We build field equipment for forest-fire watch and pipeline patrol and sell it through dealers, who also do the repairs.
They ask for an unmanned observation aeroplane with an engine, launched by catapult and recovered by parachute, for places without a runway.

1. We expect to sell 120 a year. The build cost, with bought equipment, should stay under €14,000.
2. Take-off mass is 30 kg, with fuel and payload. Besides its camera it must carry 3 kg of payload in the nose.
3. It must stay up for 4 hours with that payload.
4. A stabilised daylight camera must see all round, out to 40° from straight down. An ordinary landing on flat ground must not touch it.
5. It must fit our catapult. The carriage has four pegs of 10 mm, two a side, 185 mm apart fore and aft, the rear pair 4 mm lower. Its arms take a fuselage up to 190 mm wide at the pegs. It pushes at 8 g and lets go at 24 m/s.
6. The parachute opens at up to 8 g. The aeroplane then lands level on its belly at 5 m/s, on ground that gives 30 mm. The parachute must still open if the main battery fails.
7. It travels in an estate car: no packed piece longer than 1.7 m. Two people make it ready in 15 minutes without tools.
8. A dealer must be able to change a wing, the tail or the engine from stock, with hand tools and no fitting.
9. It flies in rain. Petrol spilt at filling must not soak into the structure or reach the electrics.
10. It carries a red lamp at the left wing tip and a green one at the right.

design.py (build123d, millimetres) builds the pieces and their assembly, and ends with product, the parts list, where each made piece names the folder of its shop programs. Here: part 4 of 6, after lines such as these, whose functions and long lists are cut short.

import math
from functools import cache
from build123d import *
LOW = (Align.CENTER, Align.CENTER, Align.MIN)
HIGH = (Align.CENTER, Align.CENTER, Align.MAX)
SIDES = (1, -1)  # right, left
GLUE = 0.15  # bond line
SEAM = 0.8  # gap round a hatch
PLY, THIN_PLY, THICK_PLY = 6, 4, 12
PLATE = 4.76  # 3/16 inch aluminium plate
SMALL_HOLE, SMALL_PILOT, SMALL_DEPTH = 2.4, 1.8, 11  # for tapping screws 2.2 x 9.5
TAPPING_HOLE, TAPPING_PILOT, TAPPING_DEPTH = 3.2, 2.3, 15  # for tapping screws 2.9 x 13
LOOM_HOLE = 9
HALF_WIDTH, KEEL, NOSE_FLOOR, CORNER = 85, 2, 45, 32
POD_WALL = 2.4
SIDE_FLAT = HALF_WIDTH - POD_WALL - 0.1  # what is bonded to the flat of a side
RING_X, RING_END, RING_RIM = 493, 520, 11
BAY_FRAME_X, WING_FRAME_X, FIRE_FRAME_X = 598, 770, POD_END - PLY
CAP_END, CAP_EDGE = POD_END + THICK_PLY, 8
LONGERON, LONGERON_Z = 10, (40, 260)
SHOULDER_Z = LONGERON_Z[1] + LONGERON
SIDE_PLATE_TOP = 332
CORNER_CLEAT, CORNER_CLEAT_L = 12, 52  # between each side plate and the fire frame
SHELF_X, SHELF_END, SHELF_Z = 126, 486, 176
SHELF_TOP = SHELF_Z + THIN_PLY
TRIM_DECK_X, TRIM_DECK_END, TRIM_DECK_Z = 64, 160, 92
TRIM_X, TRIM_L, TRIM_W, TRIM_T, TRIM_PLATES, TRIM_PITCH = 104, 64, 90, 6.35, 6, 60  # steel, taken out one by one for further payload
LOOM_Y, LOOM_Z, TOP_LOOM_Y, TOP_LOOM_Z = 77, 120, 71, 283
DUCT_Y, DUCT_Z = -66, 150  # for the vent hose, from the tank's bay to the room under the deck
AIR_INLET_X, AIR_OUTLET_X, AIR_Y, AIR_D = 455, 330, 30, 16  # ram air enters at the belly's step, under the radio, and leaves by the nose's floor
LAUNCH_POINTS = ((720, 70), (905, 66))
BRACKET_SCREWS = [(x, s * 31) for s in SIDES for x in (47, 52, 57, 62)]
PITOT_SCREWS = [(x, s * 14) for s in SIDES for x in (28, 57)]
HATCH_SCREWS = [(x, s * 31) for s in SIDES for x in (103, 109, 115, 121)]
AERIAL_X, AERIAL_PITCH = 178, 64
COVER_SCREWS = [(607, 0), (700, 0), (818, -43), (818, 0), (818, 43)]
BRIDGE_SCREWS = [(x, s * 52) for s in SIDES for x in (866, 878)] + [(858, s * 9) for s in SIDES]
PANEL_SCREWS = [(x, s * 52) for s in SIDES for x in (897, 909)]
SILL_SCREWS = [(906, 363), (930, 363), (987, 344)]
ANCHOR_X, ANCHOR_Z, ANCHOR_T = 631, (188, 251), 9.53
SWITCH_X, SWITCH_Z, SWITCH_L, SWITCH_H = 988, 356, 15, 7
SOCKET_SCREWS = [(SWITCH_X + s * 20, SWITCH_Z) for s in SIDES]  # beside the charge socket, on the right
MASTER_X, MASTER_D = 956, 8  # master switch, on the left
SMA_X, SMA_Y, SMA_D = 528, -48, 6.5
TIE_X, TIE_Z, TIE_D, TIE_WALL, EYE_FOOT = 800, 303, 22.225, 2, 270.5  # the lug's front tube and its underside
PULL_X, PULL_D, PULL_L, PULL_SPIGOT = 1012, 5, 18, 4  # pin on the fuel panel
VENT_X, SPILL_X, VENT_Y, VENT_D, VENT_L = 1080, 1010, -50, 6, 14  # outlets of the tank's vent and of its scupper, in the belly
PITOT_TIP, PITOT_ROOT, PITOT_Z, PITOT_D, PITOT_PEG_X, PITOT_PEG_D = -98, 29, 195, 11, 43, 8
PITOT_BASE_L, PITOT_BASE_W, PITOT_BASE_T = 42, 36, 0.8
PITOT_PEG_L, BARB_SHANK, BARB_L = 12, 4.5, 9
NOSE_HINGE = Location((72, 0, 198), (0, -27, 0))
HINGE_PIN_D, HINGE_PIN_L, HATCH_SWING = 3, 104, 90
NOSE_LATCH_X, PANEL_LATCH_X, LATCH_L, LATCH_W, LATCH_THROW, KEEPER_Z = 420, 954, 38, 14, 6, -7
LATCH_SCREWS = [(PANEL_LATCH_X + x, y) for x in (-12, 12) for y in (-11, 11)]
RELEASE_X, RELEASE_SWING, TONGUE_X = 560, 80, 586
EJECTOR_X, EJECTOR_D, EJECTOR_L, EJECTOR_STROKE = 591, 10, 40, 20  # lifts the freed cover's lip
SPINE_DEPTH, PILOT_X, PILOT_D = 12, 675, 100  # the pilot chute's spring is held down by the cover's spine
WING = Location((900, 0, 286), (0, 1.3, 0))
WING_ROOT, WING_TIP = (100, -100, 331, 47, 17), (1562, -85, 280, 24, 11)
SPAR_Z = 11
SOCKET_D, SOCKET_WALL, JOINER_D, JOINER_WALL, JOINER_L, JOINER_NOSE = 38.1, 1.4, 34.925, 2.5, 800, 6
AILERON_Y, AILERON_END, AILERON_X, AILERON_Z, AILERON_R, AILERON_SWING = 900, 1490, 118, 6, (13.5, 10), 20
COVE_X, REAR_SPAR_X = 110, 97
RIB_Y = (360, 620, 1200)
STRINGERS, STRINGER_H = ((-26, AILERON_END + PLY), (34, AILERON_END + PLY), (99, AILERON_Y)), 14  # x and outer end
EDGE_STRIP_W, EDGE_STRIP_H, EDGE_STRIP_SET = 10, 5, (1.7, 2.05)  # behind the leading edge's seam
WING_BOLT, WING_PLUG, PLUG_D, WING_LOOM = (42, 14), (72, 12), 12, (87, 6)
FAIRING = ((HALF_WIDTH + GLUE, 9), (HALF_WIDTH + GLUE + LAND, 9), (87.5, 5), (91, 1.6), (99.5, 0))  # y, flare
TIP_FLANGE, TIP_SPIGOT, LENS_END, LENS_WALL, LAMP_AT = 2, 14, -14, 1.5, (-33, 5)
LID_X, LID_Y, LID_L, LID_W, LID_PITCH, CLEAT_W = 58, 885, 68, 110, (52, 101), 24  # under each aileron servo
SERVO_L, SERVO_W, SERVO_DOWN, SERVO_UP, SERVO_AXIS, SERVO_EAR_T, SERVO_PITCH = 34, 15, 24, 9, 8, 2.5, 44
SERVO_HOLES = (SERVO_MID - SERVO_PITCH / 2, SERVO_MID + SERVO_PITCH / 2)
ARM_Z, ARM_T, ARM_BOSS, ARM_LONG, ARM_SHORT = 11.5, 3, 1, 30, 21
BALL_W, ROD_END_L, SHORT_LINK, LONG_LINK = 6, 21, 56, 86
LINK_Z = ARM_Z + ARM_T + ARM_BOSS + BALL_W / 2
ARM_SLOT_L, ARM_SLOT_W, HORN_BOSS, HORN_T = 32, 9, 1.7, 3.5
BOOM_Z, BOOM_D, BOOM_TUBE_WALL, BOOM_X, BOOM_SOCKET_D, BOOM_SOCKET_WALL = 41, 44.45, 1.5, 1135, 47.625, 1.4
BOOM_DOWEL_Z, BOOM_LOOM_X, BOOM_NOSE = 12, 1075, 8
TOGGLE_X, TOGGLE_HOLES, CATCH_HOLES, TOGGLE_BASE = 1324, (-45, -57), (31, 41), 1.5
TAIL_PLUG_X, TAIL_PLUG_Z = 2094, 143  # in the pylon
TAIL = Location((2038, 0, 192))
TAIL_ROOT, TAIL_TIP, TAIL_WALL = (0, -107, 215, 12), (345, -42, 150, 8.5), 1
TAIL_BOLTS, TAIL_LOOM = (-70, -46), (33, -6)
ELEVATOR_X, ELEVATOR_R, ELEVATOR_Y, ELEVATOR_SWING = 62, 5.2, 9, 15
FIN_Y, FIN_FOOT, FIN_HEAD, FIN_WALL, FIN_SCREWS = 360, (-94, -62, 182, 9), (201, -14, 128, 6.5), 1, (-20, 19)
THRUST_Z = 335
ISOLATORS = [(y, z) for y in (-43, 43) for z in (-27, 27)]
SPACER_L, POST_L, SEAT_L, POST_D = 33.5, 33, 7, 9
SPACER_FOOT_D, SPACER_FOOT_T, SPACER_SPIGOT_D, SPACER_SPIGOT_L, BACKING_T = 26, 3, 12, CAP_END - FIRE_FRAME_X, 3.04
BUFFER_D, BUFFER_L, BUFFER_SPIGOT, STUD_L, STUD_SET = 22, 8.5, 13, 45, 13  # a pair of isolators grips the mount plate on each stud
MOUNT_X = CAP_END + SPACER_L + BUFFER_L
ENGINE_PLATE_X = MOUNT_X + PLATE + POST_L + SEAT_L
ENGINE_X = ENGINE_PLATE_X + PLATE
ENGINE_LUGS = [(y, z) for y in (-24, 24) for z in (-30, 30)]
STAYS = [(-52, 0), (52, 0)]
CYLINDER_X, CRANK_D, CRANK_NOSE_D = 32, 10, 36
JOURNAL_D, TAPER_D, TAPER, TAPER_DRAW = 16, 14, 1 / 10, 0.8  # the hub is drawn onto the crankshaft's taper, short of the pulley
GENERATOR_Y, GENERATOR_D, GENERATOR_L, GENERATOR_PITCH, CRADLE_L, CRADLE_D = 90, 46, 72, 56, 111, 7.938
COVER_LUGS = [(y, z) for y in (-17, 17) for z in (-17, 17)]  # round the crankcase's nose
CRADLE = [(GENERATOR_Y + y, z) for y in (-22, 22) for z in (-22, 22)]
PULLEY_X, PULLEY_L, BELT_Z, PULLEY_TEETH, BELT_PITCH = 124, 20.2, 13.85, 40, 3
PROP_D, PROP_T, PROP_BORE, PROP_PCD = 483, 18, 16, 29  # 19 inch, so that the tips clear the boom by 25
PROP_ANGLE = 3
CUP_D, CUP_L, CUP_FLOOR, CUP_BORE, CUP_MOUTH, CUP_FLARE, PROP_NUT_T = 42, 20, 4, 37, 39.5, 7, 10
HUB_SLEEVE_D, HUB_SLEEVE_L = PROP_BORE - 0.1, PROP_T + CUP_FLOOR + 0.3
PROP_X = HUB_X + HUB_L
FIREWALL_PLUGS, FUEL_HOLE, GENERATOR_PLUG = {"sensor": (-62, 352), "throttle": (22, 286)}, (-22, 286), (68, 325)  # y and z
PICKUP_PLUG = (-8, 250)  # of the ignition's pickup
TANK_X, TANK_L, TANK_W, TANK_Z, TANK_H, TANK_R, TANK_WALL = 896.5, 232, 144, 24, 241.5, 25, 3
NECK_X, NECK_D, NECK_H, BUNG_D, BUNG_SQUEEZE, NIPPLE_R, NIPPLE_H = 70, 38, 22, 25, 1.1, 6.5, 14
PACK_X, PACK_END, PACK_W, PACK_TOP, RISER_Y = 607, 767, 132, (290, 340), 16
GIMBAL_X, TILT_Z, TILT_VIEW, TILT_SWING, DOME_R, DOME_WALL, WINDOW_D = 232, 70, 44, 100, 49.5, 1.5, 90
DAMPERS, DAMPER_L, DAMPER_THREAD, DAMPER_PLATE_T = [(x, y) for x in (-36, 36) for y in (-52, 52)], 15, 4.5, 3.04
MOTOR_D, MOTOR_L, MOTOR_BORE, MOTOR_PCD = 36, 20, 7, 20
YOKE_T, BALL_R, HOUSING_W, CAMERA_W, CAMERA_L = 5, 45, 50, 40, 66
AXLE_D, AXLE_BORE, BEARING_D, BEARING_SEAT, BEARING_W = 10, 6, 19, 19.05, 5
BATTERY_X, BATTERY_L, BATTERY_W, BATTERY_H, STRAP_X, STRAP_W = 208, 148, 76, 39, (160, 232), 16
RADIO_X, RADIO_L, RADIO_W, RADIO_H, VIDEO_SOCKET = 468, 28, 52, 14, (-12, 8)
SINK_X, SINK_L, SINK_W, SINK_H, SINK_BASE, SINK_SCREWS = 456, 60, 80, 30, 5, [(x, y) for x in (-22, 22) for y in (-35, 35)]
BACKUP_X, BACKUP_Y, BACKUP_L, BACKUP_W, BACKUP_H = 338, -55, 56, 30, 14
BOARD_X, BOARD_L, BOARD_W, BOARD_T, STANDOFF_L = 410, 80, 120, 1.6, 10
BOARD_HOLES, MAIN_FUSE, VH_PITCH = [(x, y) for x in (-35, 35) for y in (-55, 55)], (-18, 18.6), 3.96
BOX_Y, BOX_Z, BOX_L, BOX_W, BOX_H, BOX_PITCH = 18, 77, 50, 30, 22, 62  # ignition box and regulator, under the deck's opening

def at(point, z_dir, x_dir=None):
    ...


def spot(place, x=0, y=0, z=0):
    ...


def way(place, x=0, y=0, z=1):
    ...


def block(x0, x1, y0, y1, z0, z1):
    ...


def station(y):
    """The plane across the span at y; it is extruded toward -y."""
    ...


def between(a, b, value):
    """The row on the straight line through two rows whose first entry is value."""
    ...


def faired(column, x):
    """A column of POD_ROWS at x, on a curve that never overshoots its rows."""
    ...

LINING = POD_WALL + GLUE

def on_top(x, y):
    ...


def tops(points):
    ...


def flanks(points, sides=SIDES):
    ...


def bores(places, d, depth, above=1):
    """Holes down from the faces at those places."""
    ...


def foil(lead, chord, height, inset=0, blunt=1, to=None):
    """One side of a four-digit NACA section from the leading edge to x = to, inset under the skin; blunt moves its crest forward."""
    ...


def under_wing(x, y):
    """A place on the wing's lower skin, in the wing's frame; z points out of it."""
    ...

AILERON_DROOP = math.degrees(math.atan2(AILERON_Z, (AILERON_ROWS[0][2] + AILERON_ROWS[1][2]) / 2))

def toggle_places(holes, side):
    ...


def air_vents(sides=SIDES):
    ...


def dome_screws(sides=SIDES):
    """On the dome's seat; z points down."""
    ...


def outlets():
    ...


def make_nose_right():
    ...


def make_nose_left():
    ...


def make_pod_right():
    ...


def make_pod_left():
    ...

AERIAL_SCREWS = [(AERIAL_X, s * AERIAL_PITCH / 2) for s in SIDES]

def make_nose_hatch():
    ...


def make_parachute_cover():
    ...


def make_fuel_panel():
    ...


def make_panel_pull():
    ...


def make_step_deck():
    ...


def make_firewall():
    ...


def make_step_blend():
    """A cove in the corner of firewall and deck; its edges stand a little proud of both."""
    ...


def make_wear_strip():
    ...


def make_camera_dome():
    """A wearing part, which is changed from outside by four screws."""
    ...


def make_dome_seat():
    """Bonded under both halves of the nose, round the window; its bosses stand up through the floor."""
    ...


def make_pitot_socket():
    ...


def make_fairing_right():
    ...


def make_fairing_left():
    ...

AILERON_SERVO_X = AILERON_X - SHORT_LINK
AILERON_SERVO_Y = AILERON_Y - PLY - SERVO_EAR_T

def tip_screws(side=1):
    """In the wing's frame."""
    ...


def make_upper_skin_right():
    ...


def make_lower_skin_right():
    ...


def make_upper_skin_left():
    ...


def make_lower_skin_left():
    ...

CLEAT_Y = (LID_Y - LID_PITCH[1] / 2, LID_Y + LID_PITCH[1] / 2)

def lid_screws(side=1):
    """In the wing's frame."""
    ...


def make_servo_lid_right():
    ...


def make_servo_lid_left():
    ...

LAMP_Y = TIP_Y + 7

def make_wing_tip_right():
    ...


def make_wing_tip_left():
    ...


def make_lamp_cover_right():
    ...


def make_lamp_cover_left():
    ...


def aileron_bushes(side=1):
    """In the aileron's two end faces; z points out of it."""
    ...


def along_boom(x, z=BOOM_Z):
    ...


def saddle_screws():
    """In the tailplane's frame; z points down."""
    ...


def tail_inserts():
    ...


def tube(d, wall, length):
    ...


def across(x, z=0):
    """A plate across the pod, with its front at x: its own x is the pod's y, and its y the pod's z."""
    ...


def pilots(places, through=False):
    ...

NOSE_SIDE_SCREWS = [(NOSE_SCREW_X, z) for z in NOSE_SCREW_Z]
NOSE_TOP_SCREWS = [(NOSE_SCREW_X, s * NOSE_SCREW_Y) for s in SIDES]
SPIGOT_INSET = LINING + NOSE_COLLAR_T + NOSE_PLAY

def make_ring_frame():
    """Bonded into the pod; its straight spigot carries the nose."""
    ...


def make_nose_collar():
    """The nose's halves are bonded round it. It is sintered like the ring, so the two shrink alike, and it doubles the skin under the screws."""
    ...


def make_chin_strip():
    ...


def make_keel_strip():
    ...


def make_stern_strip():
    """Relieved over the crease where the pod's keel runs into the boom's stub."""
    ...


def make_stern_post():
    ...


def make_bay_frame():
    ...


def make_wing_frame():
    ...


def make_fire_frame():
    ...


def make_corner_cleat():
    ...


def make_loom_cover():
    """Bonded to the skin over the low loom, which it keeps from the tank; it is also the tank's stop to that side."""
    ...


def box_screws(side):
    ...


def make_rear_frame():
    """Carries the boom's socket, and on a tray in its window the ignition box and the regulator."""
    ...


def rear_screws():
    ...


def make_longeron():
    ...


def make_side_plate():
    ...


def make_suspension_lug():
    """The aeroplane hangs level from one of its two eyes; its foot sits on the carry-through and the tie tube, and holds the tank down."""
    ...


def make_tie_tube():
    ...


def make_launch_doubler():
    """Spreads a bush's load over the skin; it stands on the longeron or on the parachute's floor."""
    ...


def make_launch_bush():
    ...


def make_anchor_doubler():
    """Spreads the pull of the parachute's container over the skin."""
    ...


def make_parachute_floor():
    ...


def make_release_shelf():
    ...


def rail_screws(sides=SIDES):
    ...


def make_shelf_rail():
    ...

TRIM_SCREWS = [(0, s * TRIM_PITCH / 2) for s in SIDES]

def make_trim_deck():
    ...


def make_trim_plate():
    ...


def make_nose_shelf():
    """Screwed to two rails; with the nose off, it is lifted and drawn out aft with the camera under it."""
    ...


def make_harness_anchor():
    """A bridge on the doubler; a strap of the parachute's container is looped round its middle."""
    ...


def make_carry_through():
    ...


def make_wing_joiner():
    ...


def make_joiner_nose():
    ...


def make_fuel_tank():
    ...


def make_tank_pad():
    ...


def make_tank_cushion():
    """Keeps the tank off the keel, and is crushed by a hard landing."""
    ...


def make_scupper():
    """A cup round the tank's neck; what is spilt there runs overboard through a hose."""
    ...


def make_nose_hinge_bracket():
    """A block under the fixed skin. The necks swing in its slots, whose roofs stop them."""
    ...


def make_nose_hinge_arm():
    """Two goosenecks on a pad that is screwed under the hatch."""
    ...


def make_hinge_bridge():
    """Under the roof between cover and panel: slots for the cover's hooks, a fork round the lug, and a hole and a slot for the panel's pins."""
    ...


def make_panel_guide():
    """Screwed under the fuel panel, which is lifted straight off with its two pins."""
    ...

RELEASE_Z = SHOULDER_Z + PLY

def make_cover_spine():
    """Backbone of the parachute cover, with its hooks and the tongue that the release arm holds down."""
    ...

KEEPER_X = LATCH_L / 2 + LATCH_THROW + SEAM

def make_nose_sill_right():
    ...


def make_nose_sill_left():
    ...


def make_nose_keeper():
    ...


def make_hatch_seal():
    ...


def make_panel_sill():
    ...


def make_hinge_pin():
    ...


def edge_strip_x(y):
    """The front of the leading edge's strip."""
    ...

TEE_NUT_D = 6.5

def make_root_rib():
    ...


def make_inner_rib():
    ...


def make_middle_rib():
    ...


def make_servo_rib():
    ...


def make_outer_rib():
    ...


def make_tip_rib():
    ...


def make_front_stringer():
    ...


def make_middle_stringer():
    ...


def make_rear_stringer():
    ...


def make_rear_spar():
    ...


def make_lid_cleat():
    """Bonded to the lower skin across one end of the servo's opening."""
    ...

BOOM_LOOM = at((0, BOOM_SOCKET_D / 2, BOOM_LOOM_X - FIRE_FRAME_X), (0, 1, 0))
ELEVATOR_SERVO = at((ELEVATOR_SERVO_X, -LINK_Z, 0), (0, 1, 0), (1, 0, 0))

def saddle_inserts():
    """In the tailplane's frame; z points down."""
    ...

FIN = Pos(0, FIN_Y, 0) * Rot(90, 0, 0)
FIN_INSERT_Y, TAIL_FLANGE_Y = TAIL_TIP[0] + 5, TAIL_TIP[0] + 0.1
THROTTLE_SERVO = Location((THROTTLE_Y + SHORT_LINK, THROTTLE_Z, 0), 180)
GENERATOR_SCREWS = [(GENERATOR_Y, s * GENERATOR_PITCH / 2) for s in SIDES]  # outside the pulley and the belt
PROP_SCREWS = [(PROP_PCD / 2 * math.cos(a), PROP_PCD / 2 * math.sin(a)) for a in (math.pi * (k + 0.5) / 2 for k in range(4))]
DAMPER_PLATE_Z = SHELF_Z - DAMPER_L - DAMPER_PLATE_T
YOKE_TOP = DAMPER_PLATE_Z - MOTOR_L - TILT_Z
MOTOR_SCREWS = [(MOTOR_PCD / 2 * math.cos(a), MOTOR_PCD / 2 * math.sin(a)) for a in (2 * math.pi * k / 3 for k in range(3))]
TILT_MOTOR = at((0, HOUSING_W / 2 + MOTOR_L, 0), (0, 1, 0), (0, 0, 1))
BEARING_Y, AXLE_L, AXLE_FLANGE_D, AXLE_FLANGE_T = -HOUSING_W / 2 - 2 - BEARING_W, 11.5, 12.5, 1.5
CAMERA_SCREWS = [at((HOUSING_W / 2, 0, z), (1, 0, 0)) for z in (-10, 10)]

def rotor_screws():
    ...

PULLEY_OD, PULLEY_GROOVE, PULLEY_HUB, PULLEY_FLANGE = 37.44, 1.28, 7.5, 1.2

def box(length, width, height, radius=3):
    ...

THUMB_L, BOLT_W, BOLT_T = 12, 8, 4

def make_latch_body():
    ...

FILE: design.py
def make_latch_bolt():
    with BuildPart() as bolt:
        add(block(-12, KEEPER_X + LATCH_THROW - SEAM, -BOLT_W / 2, BOLT_W / 2, KEEPER_Z - BOLT_T - 0.1, KEEPER_Z - 0.1))
        chamfer(bolt.edges().group_by(Axis.X)[-1].sort_by(Axis.Z)[0], 3)
        add(block(-THUMB_L / 2, THUMB_L / 2, -BOLT_W / 2, BOLT_W / 2, KEEPER_Z - 1, 0))
        with GridLocations(3, 0, 3, 1):
            Box(1.2, BOLT_W, 1.2, mode=Mode.SUBTRACT)
    return bolt.part


PLUNGER_D, PLUNGER_GUIDE = 5, 3


def make_ejector_case():
    with BuildPart() as case:
        Cylinder(EJECTOR_D / 2, EJECTOR_L, align=HIGH)
        Hole(PLUNGER_D / 2 + 0.05, PLUNGER_GUIDE)
        with Locations((0, 0, -PLUNGER_GUIDE)):
            Cylinder(EJECTOR_D / 2 - 0.95, EJECTOR_STROKE + PLUNGER_GUIDE, align=HIGH, mode=Mode.SUBTRACT)
    return case.part


def make_ejector_pin():
    with BuildPart() as pin:
        with Locations((0, 0, -EJECTOR_STROKE - 2 * PLUNGER_GUIDE)):
            Cylinder(EJECTOR_D / 2 - 1, PLUNGER_GUIDE, align=LOW)
            Cylinder(PLUNGER_D / 2, EJECTOR_STROKE + 2 * PLUNGER_GUIDE + 0.1, align=LOW)
        fillet(pin.edges().sort_by(Axis.Z)[-1], 1.5)
    return pin.part


BAIL_X, BAIL_Z, BAIL_D = 20.75, 5, 2.5


def make_draw_latch():
    with BuildPart() as latch:
        with BuildSketch():
            with Locations((-29, 0)):
                RectangleRounded(68, 10, 3)
            with Locations(*[(x, 0) for x in TOGGLE_HOLES]):
                Circle(SMALL_HOLE / 2, mode=Mode.SUBTRACT)
        extrude(amount=TOGGLE_BASE)
        with BuildSketch(Plane.XZ) as lever:
            Polygon((4, 0.5), (5, 8), (0, 10), (-30, 8), (-38, 10), (-38, 8.5), (-29, 6), (-10, 3), (-8, 0.5), align=None)
        extrude(amount=5, both=True)
        with BuildLine(Plane.XY.offset(BAIL_Z)) as bail:
            FilletPolyline((-6, -4), (-6, -8), (BAIL_X, -8), (BAIL_X, 8), (-6, 8), (-6, 4), radius=2.5)
        with BuildSketch(Plane((-6, -4, BAIL_Z), z_dir=(0, 1, 0))):
            Circle(BAIL_D / 2)
        sweep(path=bail.line)
    return latch.part


def make_catch_plate():
    hook = BAIL_X - BAIL_D / 2
    with BuildPart() as plate:
        with BuildSketch(Plane.XZ):
            Polygon((hook - 1.5, 0), (47, 0), (47, TOGGLE_BASE), (hook, TOGGLE_BASE), (hook, 6.4), (hook + 2, 7), (hook + 2, 8.2), (hook - 1.5, 7.6),
                    align=None)
        extrude(amount=5, both=True)
        with Locations(*[(x, 0) for x in CATCH_HOLES]):
            Hole(SMALL_HOLE / 2)
    return plate.part


PLUG_NOSE = 8
POD_SOCKET_L = FAIRING[-1][0] - SIDE_FLAT + PLY


def keyed(d):
    with BuildSketch() as section:
        Circle(d / 2)
        with Locations((d / 2, 0)):
            Rectangle(2, d, mode=Mode.SUBTRACT)
    return section.sketch


def make_wing_socket():
    with BuildPart() as socket:
        Cylinder(PLUG_D / 2, POD_SOCKET_L, align=HIGH)
        extrude(keyed(PLUG_NOSE + 1), amount=-PLUG_NOSE, mode=Mode.SUBTRACT)  # its contacts float
    return socket.part


def make_wing_plug():
    with BuildPart() as plug:
        Cylinder(PLUG_D / 2, THICK_PLY, align=LOW)
        extrude(keyed(PLUG_NOSE), amount=-PLUG_NOSE)
        chamfer(plug.edges().group_by(Axis.Z)[0], 0.6)
    return plug.part


FIREWALL_FLANGE_T, FIREWALL_SOCKET_L = 3, 23


def make_firewall_socket():
    with BuildPart() as socket:
        Cylinder(PLUG_D / 2, FIREWALL_SOCKET_L, align=HIGH)
        Cylinder(PLUG_D / 2 + 1, FIREWALL_FLANGE_T, align=HIGH)
        extrude(keyed(PLUG_NOSE + 0.2), amount=-PLUG_NOSE, mode=Mode.SUBTRACT)
    return socket.part


TAIL_SOCKET_W, TAIL_SOCKET_L, TAIL_PLUG_L = 10, 18, 14


def make_tail_socket():
    with BuildPart() as socket:
        Box(TAIL_SOCKET_W, TAIL_SOCKET_W, TAIL_SOCKET_L, align=HIGH)
        fillet(socket.edges().filter_by(Axis.Z), 1.5)
        extrude(keyed(7.2), amount=-PLUG_NOSE, mode=Mode.SUBTRACT)
    return socket.part


def make_tail_plug():
    with BuildPart() as plug:
        Cylinder(4.5, TAIL_PLUG_L, align=LOW)
        extrude(keyed(7), amount=-PLUG_NOSE)
        chamfer(plug.edges().group_by(Axis.Z)[0], 0.6)
    return plug.part


def grommet(hole, bore, length):
    """Half a millimetre larger than its hole."""
    with BuildPart() as part:
        Cylinder(hole / 2 + 0.25, length, align=HIGH)
        Cylinder(hole / 2 + 1.5, 2, align=LOW)
        fillet(part.edges().sort_by(Axis.Z)[-1], 1)
        Hole(bore / 2)
    return part.part


def make_grommet():
    return grommet(LOOM_HOLE, 5.2, CAP_END - FIRE_FRAME_X)


def make_axle_grommet():
    return grommet(AXLE_BORE, 3.5, AXLE_FLANGE_T + AXLE_L)


def make_vent_outlet():
    with BuildPart() as outlet:
        Cylinder(VENT_D / 2 + 1.5, 1, align=LOW)
        Cylinder(VENT_D / 2 - 0.05, 5, align=HIGH)
        Cylinder(2, VENT_L, align=HIGH)
        Hole(1.4)
    return outlet.part


def make_air_vent():
    with BuildPart() as vent:
        Cylinder(AIR_D / 2 + 1.5, 1, align=LOW)
        Cylinder(AIR_D / 2 - 0.1, POD_WALL + 0.6, align=HIGH)
        Hole(AIR_D / 2 - 1.1)
        with GridLocations(0, 3, 1, 4):
            Box(AIR_D - 2, 0.8, 1, align=LOW)
    return vent.part


def make_pitot_barb():
    with BuildPart() as barb:
        Cylinder(BARB_SHANK / 2, 7, align=HIGH)
        Cylinder(3.5, 1.5, align=LOW)
        Cylinder(1.5, BARB_L, align=LOW)
        with Locations((0, 0, BARB_L)):
            Cone(1.9, 1.4, 3, align=HIGH)
        Hole(1)
    return barb.part


THUMB_SCREW_L = 35


def make_wing_screw():
    with BuildPart() as screw:
        with Locations((0, 0, 7.5)):
            Cylinder(10, 4, align=LOW)
        chamfer(screw.edges().filter_by(GeomType.CIRCLE), 0.4)
        with Locations((0, 0, 9.5)), PolarLocations(10, 30):
            Box(0.7, 0.7, 5, rotation=(0, 0, 45), mode=Mode.SUBTRACT)
        Cylinder(5, 7.5, align=LOW)
        Cylinder(2.5, THUMB_SCREW_L, align=HIGH)
    return screw.part


def make_screw_retainer():
    return tube(10, 2.55, 1)


def make_tee_nut():
    with BuildPart() as nut:
        Cylinder(TEE_NUT_D / 2, 8.8, align=HIGH)
        Cylinder(8.5, 1.2, align=LOW)
        Hole(2.5)
    return nut.part


def make_pitot_tube():
    with BuildPart() as probe:
        Cylinder(PITOT_D / 2, PITOT_ROOT - PITOT_TIP, align=LOW)
        fillet(probe.edges().sort_by(Axis.Z)[-1], 2)
        Hole(2)
    return probe.part


def make_lamp():
    with BuildPart() as lamp:
        Cylinder(2.5, 8.6, align=LOW)
        fillet(lamp.edges().sort_by(Axis.Z)[-1], 2.4)
        Cylinder(2.9, 1, align=LOW)
        Box(3, 0.5, 4, align=HIGH)
    return lamp.part


def make_aerial_socket():
    with BuildPart() as socket:
        with BuildSketch():
            RegularPolygon(4, 6, major_radius=False)
        extrude(amount=2)
        add(bores([Location()], SMA_D - 0.15, 9, 8))
        add(bores([Pos(0, 0, 8)], 4.5, 2), mode=Mode.SUBTRACT)
    return socket.part


def make_gnss_aerial():
    with BuildPart() as aerial:
        add(block(-19, 19, -26, 26, -LINING - 13.5, -LINING - 1.5))
        fillet(aerial.edges().filter_by(Axis.Z), 6)
        add(block(-5, 5, -AERIAL_PITCH / 2 - 4, AERIAL_PITCH / 2 + 4, -SMALL_DEPTH, -LINING - 0.8))
        add(pilots([Pos(0, y, 0) for _, y in AERIAL_SCREWS]), mode=Mode.SUBTRACT)
    return aerial.part


def make_ignition_switch():
    with BuildPart() as switch:
        with BuildSketch():
            RectangleRounded(SWITCH_L, SWITCH_H, 1.6)
        extrude(amount=-16)
        Box(SWITCH_L - 3, SWITCH_H - 3, 4, mode=Mode.SUBTRACT)
        with Locations((-2.5, 0, -2)):
            Box(4, 3.4, 2.5, align=LOW)
    return switch.part


def make_master_switch():
    with BuildPart() as switch:
        Cylinder(MASTER_D / 2, 16, align=HIGH)
        Box(MASTER_D - 3, 1.2, 6, mode=Mode.SUBTRACT)
    return switch.part


def make_charge_socket():
    with BuildPart() as socket:
        with BuildSketch():
            RectangleRounded(SWITCH_L, SWITCH_H, 1.6)
        extrude(amount=-16)
        with GridLocations(4.5, 0, 3, 1):
            Hole(1.6, 8)
    return socket.part


BOX_EAR_T = 4


def eared_box(fins):
    with BuildPart() as unit:
        add(box(BOX_L, BOX_W, BOX_H))
        with BuildSketch():
            SlotCenterToCenter(BOX_PITCH, 9)
            with GridLocations(BOX_PITCH, 0, 2, 1):
                Circle(TAPPING_HOLE / 2, mode=Mode.SUBTRACT)
        extrude(amount=BOX_EAR_T)
        if fins:
            with Locations((0, 0, BOX_H)), GridLocations(6, 0, fins, 1):
                Box(3.5, BOX_W, 12, mode=Mode.SUBTRACT)
    return unit.part


def make_ignition_box():
    return eared_box(0)


def make_regulator():
    return eared_box(7)


def make_tank_bung():
    with BuildPart() as bung:
        Cylinder(BUNG_SQUEEZE * BUNG_D / 2, 12, align=HIGH)
        Cylinder(BUNG_D / 2 + 3.5, 3, align=LOW)
        with PolarLocations(NIPPLE_R, 3):  # feed, filler and vent
            Cylinder(2, NIPPLE_H, align=LOW)
            Hole(1.4)
    return bung.part


PACK_Z = LONGERON_Z[0] + LONGERON + THIN_PLY


def pilot_cap():
    """Where the pilot chute's cap bears on the cover's spine; z points along its spring."""
    return at((PILOT_X, 0, faired(3, PILOT_X) - SPINE_DEPTH), (faired(3, PILOT_X - 2) - faired(3, PILOT_X + 2), 0, 4), (0, -1, 0))


def make_parachute():
    """The packed container, with the pilot chute pressed down on top of it."""
    with BuildPart() as cap:
        add(bores([pilot_cap() * Pos(0, 0, -3)], PILOT_D, 30, 0))
        fillet(cap.edges().filter_by(GeomType.CIRCLE).sort_by(Axis.Z)[-1], 5)
        add(bores([pilot_cap()], 16, 4, 0))
    with BuildPart() as pack:
        with BuildSketch(Plane.XZ):
            Polygon((PACK_X, PACK_Z), (PACK_END, PACK_Z), (PACK_END, PACK_TOP[1]), (PACK_X, PACK_TOP[0]), align=None)
        extrude(amount=PACK_W / 2, both=True)
        fillet(pack.edges(), 20)
        add(cap.part)
    return pack.part


def make_battery():
    return box(BATTERY_L, BATTERY_W, BATTERY_H, 6)


def make_backup_battery():
    return box(BACKUP_L, BACKUP_W, BACKUP_H)


def make_battery_strap():
    with BuildPart() as strap:
        with BuildSketch(Plane.YZ):
            with Locations((0, (BATTERY_H - THIN_PLY) / 2)):
                RectangleRounded(BATTERY_W + 3, BATTERY_H + THIN_PLY + 3, 1.5)
                Rectangle(BATTERY_W, BATTERY_H + THIN_PLY, mode=Mode.SUBTRACT)
        extrude(amount=STRAP_W / 2, both=True)
    return strap.part


def socketed(length, width, height, sockets):
    """An electronics case with a row of plain sockets in its top."""
    with BuildPart() as unit:
        add(box(length, width, height))
        with Locations((0, 0, height)), GridLocations(0, 12, 1, sockets):
            Box(12, 5, 8, mode=Mode.SUBTRACT)
    return unit.part


def make_autopilot():
    return socketed(44, 72, 20, 5)


def make_radio():
    with BuildPart() as radio:
        add(socketed(RADIO_L, RADIO_W, RADIO_H, 2))
        add(bores([at((-RADIO_L / 2, *VIDEO_SOCKET), (-1, 0, 0))], 4, 4), mode=Mode.SUBTRACT)
    return radio.part


def make_heat_sink():
    """Its base lies on z = 0, the fins below."""
    with BuildPart() as sink:
        Box(SINK_L, SINK_W, SINK_BASE, align=HIGH)
        with GridLocations(0, (SINK_W - 1.6) / 9, 1, 10):
            Box(SINK_L, 1.6, SINK_H, align=HIGH)
        add(bores([Pos(*p) for p in SINK_SCREWS], 3, SINK_BASE), mode=Mode.SUBTRACT)
    return sink.part


def make_gimbal_driver():
    return socketed(40, 30, 9, 2)


STATOR_L = 7


def make_gimbal_stator():
    """Its mounting face lies on z = 0, the motor below."""
    with BuildPart() as stator:
        Cylinder(MOTOR_D / 2, STATOR_L, align=HIGH)
        Cylinder(MOTOR_BORE / 2 + 1.5, MOTOR_L - 2, align=HIGH)
        Hole(MOTOR_BORE / 2)
        add(bores([Pos(*p) for p in MOTOR_SCREWS], 3, 6), mode=Mode.SUBTRACT)
    return stator.part


def make_gimbal_rotor():
    with BuildPart() as rotor:
        with Locations((0, 0, -MOTOR_L)):
            Cylinder(MOTOR_D / 2, MOTOR_L - STATOR_L - 0.4, align=LOW)
        chamfer(rotor.edges().sort_by(Axis.Z)[0], 1)
        Hole(MOTOR_BORE / 2)
        Hole(MOTOR_BORE / 2 + 1.55, MOTOR_L - 1.9)
        add(bores([Pos(*p, -MOTOR_L) * Rot(180, 0, 0) for p in MOTOR_SCREWS], 3, 6), mode=Mode.SUBTRACT)
    return rotor.part


def make_camera():
    with BuildPart() as camera:
        Box(CAMERA_W, CAMERA_W, CAMERA_L)
        fillet(camera.edges().filter_by(Axis.Z), 2)
        add(bores([Pos(0, 0, -CAMERA_L / 2)], 30, 6, 0))
        add(bores([Pos(0, 0, -CAMERA_L / 2 - 6)], 25, 0, 1.5) + bores(CAMERA_SCREWS, 3, 12), mode=Mode.SUBTRACT)
    return camera.part


def make_bearing_inner():
    return tube(12.9, (12.9 - AXLE_D) / 2, BEARING_W)


def make_bearing_outer():
    return tube(BEARING_D, (BEARING_D - 13) / 2, BEARING_W)


def make_standoff():
    with BuildPart() as standoff:
        Cylinder(3.245, STANDOFF_L, align=LOW)
        chamfer(standoff.edges().filter_by(GeomType.CIRCLE), 0.44)
        with BuildSketch():
            RegularPolygon(2.75, 6, major_radius=False, rotation=30)
            Circle(1.5, mode=Mode.SUBTRACT)
        extrude(amount=STANDOFF_L, mode=Mode.INTERSECT)
    return standoff.part


# ---------------------------------------------------------------- Standard fasteners

CAP_HEADS = {3: (5.5, 2.5), 4: (7, 3), 5: (8.5, 4), 6: (10, 5)}  # diameter, key
BUTTON_HEADS = {3: (5.7, 1.65, 2), 4: (7.6, 2.2, 2.5), 6: (10.5, 3.3, 4)}  # diameter, height, key


def cap_screw(d, length):
    head, key = CAP_HEADS[d]
    with BuildPart() as screw:
        Cylinder(head / 2, d, align=LOW)
        chamfer(screw.edges().sort_by(Axis.Z)[-1], d / 12)
        Cylinder(d / 2, length, align=HIGH)
        with BuildSketch(Plane.XY.offset(d)):
            RegularPolygon(key / 2, 6, major_radius=False)
        extrude(amount=-0.55 * d, mode=Mode.SUBTRACT)
    return screw.part

def button_screw(d, length):
    head, height, key = BUTTON_HEADS[d]
    with BuildPart() as screw:
        with BuildSketch(Plane.XZ):
            with BuildLine():
                Polyline((0.6 * key, height), (0, height), (0, -length), (d / 2, -length), (d / 2, 0), (head / 2, 0), (head / 2, 0.15 * height))
                RadiusArc((head / 2, 0.15 * height), (0.6 * key, height), -0.6 * head)
            make_face()
        revolve(axis=Axis.Z)
        with BuildSketch(Plane.XY.offset(height)):
            RegularPolygon(key / 2, 6, major_radius=False)
        extrude(amount=-0.65 * height, mode=Mode.SUBTRACT)
    return screw.part


def hex_screw(d, length, flats, height):
    with BuildPart() as screw:
        with BuildSketch():
            RegularPolygon(flats / 2, 6, major_radius=False)
        extrude(amount=height)
        Cylinder(d / 2, length, align=HIGH)
    return screw.part


def tapping_screw(d, length):
    with BuildPart() as screw:
        with BuildSketch(Plane.XZ):
            Polygon((0, -length), (0.1 * d, -length), (d / 2, 0.8 * d - length), (d / 2, 0), (0.95 * d, 0), (0.95 * d, 0.48 * d), (0.62 * d, 0.83 * d),
                    (0, 0.83 * d), align=None)
        revolve(axis=Axis.Z)
        with Locations((0, 0, 0.83 * d)), PolarLocations(0, 2, angular_range=180):
            Box(d, 0.2 * d, 0.8 * d, mode=Mode.SUBTRACT)
    return screw.part


def nut(d, flats, height, collar=0):
    with BuildPart() as part:
        with BuildSketch():
            RegularPolygon(flats / 2, 6, major_radius=False)
        extrude(amount=height)
        if collar:
            Cylinder(0.47 * flats, height + collar, align=LOW)
        Hole(d / 2)
    return part.part


def washer(d, bore, thickness):
    return tube(d, (d - bore) / 2, thickness)


def insert(d, length):
    with BuildPart() as part:
        Cylinder(d / 2 + 0.5, length, align=HIGH)
        Hole(d / 2)
    return part.part


def threaded_rod(length, d=3):
    with BuildPart() as rod:
        Cylinder(d / 2, length, align=HIGH)
    return rod.part


# ---------------------------------------------------------------- Where the copies stand

FLIP = Rot(180, 0, 0)
AFT, FORE, RIGHT, LEFT, UP, DOWN = (Vector(v) for v in ((1, 0, 0), (-1, 0, 0), (0, 1, 0), (0, -1, 0), (0, 0, 1), (0, 0, -1)))
WASHERS = {3: (7, 3.2, 0.5), 4: (9, 4.3, 0.8), 6: (12, 6.4, 1.6), 10: (20, 10.5, 2)}  # outside, bore, thickness


def outboard(frame, side, x, y, z):
    """A place in the frame of the wing or the tailplane; z points to the tip and x aft."""
    return frame * at((x, side * y, z), (0, side, 0), AFT)


def both(frame, x, y, z):
    return [outboard(frame, side, x, y, z) for side in SIDES]


def rib_places(y):
    return [WING * station(side * y).location for side in SIDES]


def on_axis(x, points=((0, 0),)):
    """Places across the thrust line at x; z points aft."""
    return [across(x, THRUST_Z) * Pos(*p) for p in points]


def flipped(places):
    return [place * FLIP for place in places]


ENGINE, GIMBAL = across(ENGINE_X, THRUST_Z), Pos(GIMBAL_X, 0, TILT_Z)
CRANK = ENGINE * Rot(0, 0, PROP_ANGLE)
GENERATOR_PLATE_X = ENGINE_X + CRADLE_L
AILERONS = [WING * Pos(AILERON_X, 0, AILERON_Z) * Rot(0, AILERON_DROOP, 0) * turn for turn in (Location(), FLIP)]
ELEVATOR = TAIL * Pos(ELEVATOR_X, 0, 0)
FINS = [TAIL * Pos(0, (side - 1) * FIN_Y, 0) * FIN for side in SIDES]
BUSHES = [aileron * bush for bush in aileron_bushes() for aileron in AILERONS] + flipped(both(TAIL, ELEVATOR_X, TAIL_FLANGE_Y, 0))
ANCHORS = [at((ANCHOR_X - ANCHOR_T / 2, s * (SIDE_FLAT - THIN_PLY), sum(ANCHOR_Z) / 2), AFT, s * UP) for s in SIDES]
PULLEYS = on_axis(ENGINE_X + PULLEY_X, [(0, 0), (GENERATOR_Y, 0)])
PAN_MOTOR = Pos(GIMBAL_X, 0, DAMPER_PLATE_Z)
TILT_BEARING = GIMBAL * at((0, BEARING_Y, 0), RIGHT)
EJECTOR = Pos(EJECTOR_X, 0, RELEASE_Z)
TAIL_CONNECTOR = at((TAIL_PLUG_X, 0, TAIL_PLUG_Z), FORE, UP)
BOOM_PLUG, BOOM_JACK = along_boom(BOOM_X - BOOM_NOSE), along_boom(BOOM_X - BOOM_NOSE - 0.5)
LAUNCHERS = [outboard(Location(), s, x, SIDE_FLAT - PLY, z) for s in SIDES for x, z in LAUNCH_POINTS]
LAUNCH_PADS = [station(s * (SIDE_FLAT - PLY / 2)).location * Pos(*p) for s in SIDES for p in LAUNCH_POINTS]
GROMMETS = [across(CAP_END) * Pos(*FUEL_HOLE), across(FIRE_FRAME_X) * Pos(DUCT_Y, DUCT_Z) * FLIP, along_boom(FIRE_FRAME_X) * BOOM_LOOM]
FIREWALL_CONNECTORS = {name: across(CAP_END + FIREWALL_FLANGE_T) * Pos(*p) for name, p in FIREWALL_PLUGS.items()}
GENERATOR_CONNECTOR, PICKUP_CONNECTOR = (Pos(CAP_END + GLUE + TAIL_SOCKET_W / 2, *p) for p in (GENERATOR_PLUG, PICKUP_PLUG))
LOOM_COVERS = [at((x, s * SIDE_FLAT, LOOM_Z), s * AFT, s * LEFT) for s, x in zip(SIDES, (WING_FRAME_X + PLY + GLUE, FIRE_FRAME_X - GLUE))]
CORNER_CLEATS = [Pos(FIRE_FRAME_X, s * (SIDE_FLAT - PLY - CORNER_CLEAT / 2), SIDE_PLATE_TOP) for s in SIDES]
PITOT_BARB = on_top(PITOT_PEG_X, 0) * Pos(0, 0, -PITOT_PEG_L) * FLIP
TRIM = Pos(TRIM_X, 0, TRIM_DECK_Z + THICK_PLY)
TEE_NUTS = both(WING, WING_BOLT[0], WING_ROOT[0] + THICK_PLY, WING_BOLT[1]) + flipped(TRIM * Pos(*p, -THICK_PLY) for p in TRIM_SCREWS)
CLEATS = [WING * Pos(0, s * y, under_wing(LID_X, y).position.Z - under_wing(LID_X, CLEAT_Y[0]).position.Z) for s in SIDES for y in CLEAT_Y]
TANK_MIDDLE = TANK_Z + TANK_H / 2
TANK_PADS = [across(WING_FRAME_X + PLY, TANK_MIDDLE), across(FIRE_FRAME_X, TANK_MIDDLE + 40) * FLIP, Pos(TANK_X - 30, 0, TANK_Z + TANK_H)]
TANK_CAP, SCUPPER = (Pos(TANK_X + NECK_X, 0, TANK_Z + TANK_H + z) for z in (NECK_H, GLUE))

# Servos 1 to 5: right aileron, left aileron, elevator, throttle, release
SERVOS = [*both(WING, AILERON_SERVO_X, AILERON_SERVO_Y, AILERON_Z), TAIL * ELEVATOR_SERVO,
          across(MOUNT_X + PLATE, THRUST_Z) * THROTTLE_SERVO, Pos(RELEASE_X, 0, RELEASE_Z)]
ARMS = [servo * Rot(0, 0, turn) for servo, turn in zip(SERVOS, (90, -90, 90, 90, 0))]
# Links 1 to 4, each from the ball on its servo's arm; x points along the link
LINK_LENGTHS = (SHORT_LINK, SHORT_LINK, LONG_LINK, SHORT_LINK)
LINKS = [at(spot(arm, reach, 0, LINK_Z), way(arm), way(servo, 1, 0, 0)) for arm, servo, reach in zip(ARMS, SERVOS, (ARM_LONG,) * 3 + (ARM_SHORT,))]
FAR_ENDS = [link * Location((length, 0, 0), 180) for link, length in zip(LINKS, LINK_LENGTHS)]
ROD_ENDS = [end * at((0, 0, 0), FORE, RIGHT) for end in LINKS + FAR_ENDS]
ROD_ENGAGED = 8
LINK_RODS = [link * at((ROD_END_L - ROD_ENGAGED, 0, 0), FORE) for link in LINKS]


def edge_strip_place(side):
    root, tip = (Vector(edge_strip_x(y) + EDGE_STRIP_W / 2, side * y, 0) for y in (WING_ROOT[0] + 0.5, WING_TIP[0]))
    return WING * at(root, UP, tip - root)


def stringer_places(x):
    return [WING * at((x, 0, 0), s * AFT, s * RIGHT) for s in SIDES]


def ear_screws(servo, behind):
    return [servo * Pos(x, 0, 0) * (FLIP if behind else Pos(0, 0, SERVO_EAR_T)) for x in SERVO_HOLES]


def crest(row, x, head):
    """The highest point of a section under a screw's head."""
    return max(foil(*row[1:], 0, 1, x + u)[-1][1] for u in (-head / 2, 0, head / 2))


def fasteners():
    """Each standard part, and its places by what it holds."""
    nose_sides, nose_top = flanks(NOSE_SIDE_SCREWS), tops(NOSE_TOP_SCREWS)
    sunk = lambda places, more: [place * Pos(0, 0, -SPIGOT_INSET - more) for place in places]
    raised = lambda places, z: [place * Pos(0, 0, z) for place in places]
    motor = lambda place, z=0: [place * Pos(*p, z) for p in MOTOR_SCREWS]
    dampers = lambda z: [Pos(GIMBAL_X + x, y, z) for x, y in DAMPERS]
    standoffs = lambda z: [Pos(BOARD_X + x, y, z) for x, y in BOARD_HOLES]
    fin_row = between(FIN_FOOT, FIN_HEAD, 0)
    damper_washers = flipped(dampers(DAMPER_PLATE_Z))
    engine_washers = flipped(on_axis(FIRE_FRAME_X - BACKING_T, ISOLATORS))
    servo_bolts = {f"servo {n}": ear_screws(SERVOS[n - 1], n < 5) for n in (1, 2, 5)}
    servo_washers = {name: flipped(raised(places, -SERVO_EAR_T - PLY)) for name, places in servo_bolts.items()}
    cup, sleeve_end = (CRANK * Pos(0, 0, PROP_X + z) for z in (PROP_T + CUP_FLOOR, HUB_SLEEVE_L))
    return {
        "Tapping screw 2.2": {
            "bracket": tops(BRACKET_SCREWS), "nose hatch": tops(HATCH_SCREWS), "aerial": tops(AERIAL_SCREWS), "cover": tops(COVER_SCREWS),
            "bridge": tops(BRIDGE_SCREWS), "panel": tops(PANEL_SCREWS), "latch": tops(LATCH_SCREWS),
            "sill": flanks(SILL_SCREWS) + flanks(SOCKET_SCREWS, [1]), "pitot": raised(tops(PITOT_SCREWS), GLUE + PITOT_BASE_T),
            "dome": raised(dome_screws(), DOME_WALL),
            **{name: raised([p for s in SIDES for p in toggle_places(holes, s)], TOGGLE_BASE)
               for name, holes in (("catches", CATCH_HOLES), ("toggles", TOGGLE_HOLES))},
            **{f"{name} {n}": [WING * place for place in places(s)] for name, places in (("lid", lid_screws), ("tip", tip_screws))
               for n, s in enumerate(SIDES, 1)}},
        "Tapping screw 2.9": {
            "servo 3": ear_screws(SERVOS[2], True), "rear frame": rear_screws(), "boxes": raised(box_screws(1) + box_screws(-1), BOX_EAR_T),
            "shelf": [Pos(x, y, SHELF_TOP) for x, y in rail_screws()]},
        "Button screw M3x6": {
            **{f"arm {n}": raised([arm], ARM_Z + ARM_T) for n, arm in enumerate(ARMS, 1)}, "board": standoffs(SHELF_TOP + STANDOFF_L + BOARD_T)},
        "Button screw M3x8": {
            "heat sink": [Pos(SINK_X + x, y, SHELF_TOP) for x, y in SINK_SCREWS], "standoffs": flipped(standoffs(SHELF_Z)),
            "servo 4": ear_screws(SERVOS[3], False),
            "pan stator": motor(PAN_MOTOR, DAMPER_PLATE_T), "tilt rotor": [GIMBAL * place for place in rotor_screws()]},
        "Button screw M3x10": {
            "pan rotor": flipped(motor(GIMBAL, YOKE_TOP - YOKE_T)), "tilt stator": motor(GIMBAL * TILT_MOTOR, YOKE_T),
            "camera": [GIMBAL * place for place in CAMERA_SCREWS]},
        "Button screw M3x12": {"nose": nose_top},
        "Button screw M3x25": {s: [outboard(TAIL, s, x, FIN_Y + crest(fin_row, x, 5.7), 0) for x in FIN_SCREWS] for s in SIDES},
        "Button screw M4x8": {"shelf": dampers(SHELF_TOP), "damper plate": raised(damper_washers, WASHERS[4][2])},
        "Button screw M4x12": {"nose": nose_sides},
        "Button screw M4x16": {**{s: flanks([(ANCHOR_X, z) for z in ANCHOR_Z], [s]) for s in SIDES}, "saddle": [TAIL * place for place in saddle_screws()]},
        "Button screw M4x30": {"tail": [TAIL * Pos(x, 0, crest(TAIL_ROOT, x, 7.6)) for x in TAIL_BOLTS]},
        "Cap screw M3x10": {**{f"arm {n}": raised([link], BALL_W / 2) for n, link in enumerate(LINKS, 1)}, "lever": raised(flipped(FAR_ENDS[3:]), BALL_W / 2)},
        "Cap screw M3x16": {**{f"horn {n}": raised([end], BALL_W / 2) for n, end in enumerate(FAR_ENDS[:3], 1)}, **servo_bolts},
        "Cap screw M4x12": {"cradle front": flipped(on_axis(ENGINE_PLATE_X, CRADLE)), "cradle rear": on_axis(GENERATOR_PLATE_X + PLATE, CRADLE + COVER_LUGS),
                            "generator": on_axis(GENERATOR_PLATE_X + PLATE, GENERATOR_SCREWS)},
        "Cap screw M4x35": {"propeller": [cup * Pos(*p) for p in PROP_SCREWS]},
        "Cap screw M5x50": {"stays": flipped(on_axis(MOUNT_X, STAYS))},
        "Hex screw M5x50": {"trim": [TRIM * Pos(*p, TRIM_PLATES * TRIM_T) for p in TRIM_SCREWS]},  # threaded to the head, for any number of plates
        "Cap screw M5x60": {"lugs": flipped(on_axis(MOUNT_X, ENGINE_LUGS))},
        "Cap screw M6x20": {"firewall": raised(engine_washers, WASHERS[6][2])},
        "Mount stud": {"mount": on_axis(CAP_END + SPACER_L - STUD_SET + STUD_L, ISOLATORS)},
        "Mount nut": {"mount": on_axis(MOUNT_X + PLATE + BUFFER_L, ISOLATORS)},
        "Washer M3": servo_washers,
        "Washer M4": {"damper plate": damper_washers},
        "Washer M6": {"firewall": engine_washers},
        "Washer M10": {"propeller": [sleeve_end]},
        "Set screw": {n: [pulley * at((0, d / 2 + 8, PULLEY_HUB / 2), RIGHT)] for n, pulley, d in zip((1, 2), PULLEYS, (TAPER_D, CRANK_D))},
        "Propeller nut": {"propeller": raised([sleeve_end], WASHERS[10][2])},
        "Jam nut": {f"link {n}": [end * at((ROD_END_L, 0, 0), AFT, RIGHT) for end in ends] for n, ends in enumerate(zip(LINKS, FAR_ENDS), 1)},
        "Lock nut": {**{f"horn {n}": raised(flipped([end]), BALL_W / 2 + HORN_BOSS + HORN_T) for n, end in enumerate(FAR_ENDS[:3], 1)},
                     **{name: raised(places, WASHERS[3][2]) for name, places in servo_washers.items()}},
        "Insert M3": {"ring": sunk(nose_top, 0.7), **{s: [outboard(TAIL, s, x, FIN_INSERT_Y, 0) for x in FIN_SCREWS] for s in SIDES}},
        "Insert M4": {"ring": sunk(nose_sides, 0.1), "pylon": tail_inserts(), "saddle": [TAIL * place for place in saddle_inserts()]},
    }


if __name__ == "__main__":
    FASTENERS = fasteners()

    def seats(name):
        return [place for places in FASTENERS[name].values() for place in places]

    def each(piece, places):
        return [place * piece for place in places]

    assembly = Compound(children=[
        Location() * make_pod_right(),  # Pod right-1
        Location() * make_pod_left(),  # Pod left-1
        Location() * make_nose_right(),  # Nose right-1
        Location() * make_nose_left(),  # Nose left-1
        Location() * make_nose_hatch(),  # Nose hatch-1
        Location() * make_parachute_cover(),  # Parachute cover-1
        Location() * make_fuel_panel(),  # Fuel panel-1
        Pos(on_top(PULL_X, 0).position + GLUE * UP) * make_panel_pull(),  # Panel pull-1
        Location() * make_step_deck(),  # Step deck-1
        Location() * make_firewall(),  # Firewall-1
        Location() * make_step_blend(),  # Step blend-1
        *each(make_grommet(), GROMMETS),  # Grommet
        *each(make_firewall_socket(), FIREWALL_CONNECTORS.values()),  # Firewall socket
        *each(make_wing_plug(), FIREWALL_CONNECTORS.values()),  # Firewall plug
        GENERATOR_CONNECTOR * make_tail_socket(),  # Generator socket-1
        GENERATOR_CONNECTOR * make_tail_plug(),  # Generator plug-1
        PICKUP_CONNECTOR * make_tail_socket(),  # Pickup socket-1
        PICKUP_CONNECTOR * make_tail_plug(),  # Pickup plug-1
        Location() * make_wear_strip(),  # Wear strip-1
        Location() * make_dome_seat(),  # Dome seat-1
        GIMBAL * make_camera_dome(),  # Camera dome-1
        *each(make_air_vent(), [place * Pos(0, 0, GLUE) for place in air_vents()]),  # Air vent
        Location() * make_pitot_socket(),  # Pitot socket-1
        at((PITOT_ROOT, 0, PITOT_Z), FORE) * make_pitot_tube(),  # Pitot tube-1
        PITOT_BARB * make_pitot_barb(),  # Pitot barb-1
        WING * make_fairing_right(),  # Fairing right-1
        WING * make_fairing_left(),  # Fairing left-1
        Location() * make_ring_frame(),  # Ring frame-1
        Location() * make_nose_collar(),  # Nose collar-1
        Location() * make_chin_strip(),  # Chin strip-1
        Location() * make_keel_strip(),  # Keel strip-1
        Location() * make_stern_strip(),  # Stern strip-1
        Location() * make_stern_post(),  # Stern post-1
        across(BAY_FRAME_X) * make_bay_frame(),  # Bay frame-1
        across(WING_FRAME_X) * make_wing_frame(),  # Wing frame-1
        across(FIRE_FRAME_X) * make_fire_frame(),  # Fire frame-1
        Location() * make_rear_frame(),  # Rear frame-1
        *each(make_longeron(), [Pos(RING_END, s * (SIDE_FLAT - LONGERON / 2), z) for s in SIDES for z in LONGERON_Z]),  # Longeron
        *each(make_side_plate(), [station(y).location for y in (SIDE_FLAT, PLY - SIDE_FLAT)]),  # Side plate
        *each(make_corner_cleat(), CORNER_CLEATS),  # Corner cleat
        *each(make_loom_cover(), LOOM_COVERS),  # Loom cover
        Pos((BAY_FRAME_X + PLY + WING_FRAME_X) / 2, 0, PACK_Z - THIN_PLY) * make_parachute_floor(),  # Parachute floor-1
        Pos(RELEASE_X, 0, SHOULDER_Z) * make_release_shelf(),  # Release shelf-1
        Pos(0, 0, SHELF_Z) * make_nose_shelf(),  # Nose shelf-1
        *each(make_shelf_rail(), [Pos(0, 0, SHELF_Z - THICK_PLY / 2) * turn for turn in (Location(), FLIP)]),  # Shelf rail
        Pos(0, 0, TRIM_DECK_Z) * make_trim_deck(),  # Trim deck-1
        *each(make_trim_plate(), [TRIM * Pos(0, 0, k * TRIM_T) for k in range(TRIM_PLATES)]),  # Trim plate
        *each(make_launch_doubler(), LAUNCH_PADS),  # Launch doubler
        *each(make_launch_bush(), LAUNCHERS),  # Launch bush
        *each(make_anchor_doubler(), [station(y).location for y in (SIDE_FLAT, THIN_PLY - SIDE_FLAT)]),  # Anchor doubler
        *each(make_harness_anchor(), ANCHORS),  # Harness anchor
        outboard(WING, 1, 0, -FAIRING[-1][0], SPAR_Z) * make_carry_through(),  # Carry-through-1
        outboard(WING, 1, 0, -JOINER_L / 2, SPAR_Z) * make_wing_joiner(),  # Wing joiner-1
        *each(make_joiner_nose(), both(WING, 0, JOINER_L / 2, SPAR_Z)),  # Joiner nose
        station(0).location * make_suspension_lug(),  # Suspension lug-1
        at((TIE_X, -SIDE_FLAT, TIE_Z), RIGHT) * make_tie_tube(),  # Tie tube-1
        Pos(TANK_X, 0, TANK_Z) * make_fuel_tank(),  # Fuel tank-1
        TANK_CAP * make_tank_bung(),  # Tank bung-1
        SCUPPER * make_scupper(),  # Scupper-1
        *each(make_vent_outlet(), outlets()),  # Vent outlet
        Pos(TANK_X, 0, KEEL + POD_WALL) * make_tank_cushion(),  # Tank cushion-1
        *each(make_tank_pad(), TANK_PADS),  # Tank pad
        Location() * make_parachute(),  # Parachute-1
        Location() * make_nose_hinge_bracket(),  # Nose hinge bracket-1
        Location() * make_nose_hinge_arm(),  # Nose hinge arm-1
        Location() * make_nose_keeper(),  # Nose keeper-1
        Location() * make_nose_sill_right(),  # Nose sill right-1
        Location() * make_nose_sill_left(),  # Nose sill left-1
        Location() * make_hatch_seal(),  # Hatch seal-1
        Location() * make_hinge_bridge(),  # Hinge bridge-1
        Location() * make_cover_spine(),  # Cover spine-1
        EJECTOR * make_ejector_case(),  # Ejector case-1
        EJECTOR * make_ejector_pin(),  # Ejector pin-1
        Location() * make_panel_guide(),  # Panel guide-1
        Location() * make_panel_sill(),  # Panel sill-1
        outboard(NOSE_HINGE, 1, 0, -HINGE_PIN_L / 2, 0) * make_hinge_pin(),  # Hinge pin-1
        *each(make_latch_body(), tops([(NOSE_LATCH_X, 0), (PANEL_LATCH_X, 0)])),  # Latch body
        *each(make_latch_bolt(), tops([(NOSE_LATCH_X, 0), (PANEL_LATCH_X, 0)])),  # Latch bolt
        WING * make_upper_skin_right(),  # Upper skin right-1
        WING * make_lower_skin_right(),  # Lower skin right-1
        WING * make_upper_skin_left(),  # Upper skin left-1
        WING * make_lower_skin_left(),  # Lower skin left-1
        WING * make_servo_lid_right(),  # Servo lid right-1
        WING * make_servo_lid_left(),  # Servo lid left-1

        *each(make_lid_cleat(), CLEATS),  # Lid cleat
        WING * make_wing_tip_right(),  # Wing tip right-1
        WING * make_wing_tip_left(),  # Wing tip left-1
        WING * make_lamp_cover_right(),  # Lamp cover right-1
        WING * make_lamp_cover_left(),  # Lamp cover left-1
        outboard(WING, 1, LAMP_AT[0], LAMP_Y, LAMP_AT[1]) * make_lamp(),  # Green lamp-1
        outboard(WING, -1, LAMP_AT[0], LAMP_Y, LAMP_AT[1]) * make_lamp(),  # Red lamp-1
        *each(make_root_rib(), rib_places(WING_ROOT[0] + THICK_PLY / 2)),  # Root rib
        *each(make_inner_rib(), rib_places(RIB_Y[0] + THIN_PLY / 2)),  # Inner rib
        *each(make_middle_rib(), rib_places(RIB_Y[1] + THIN_PLY / 2)),  # Middle rib
        *each(make_servo_rib(), rib_places(AILERON_Y - PLY / 2)),  # Servo rib
        *each(make_outer_rib(), rib_places(RIB_Y[2] + THIN_PLY / 2)),  # Outer rib
        *each(make_tip_rib(), rib_places(AILERON_END + PLY / 2)),  # Tip rib
        *each(make_rear_spar(), stringer_places(REAR_SPAR_X + THIN_PLY / 2)),  # Rear spar
        *each(make_front_stringer(), stringer_places(STRINGERS[0][0])),  # Front stringer
        *each(make_middle_stringer(), stringer_places(STRINGERS[1][0])),  # Middle stringer
        *each(make_rear_stringer(), stringer_places(STRINGERS[2][0])),  # Rear stringer
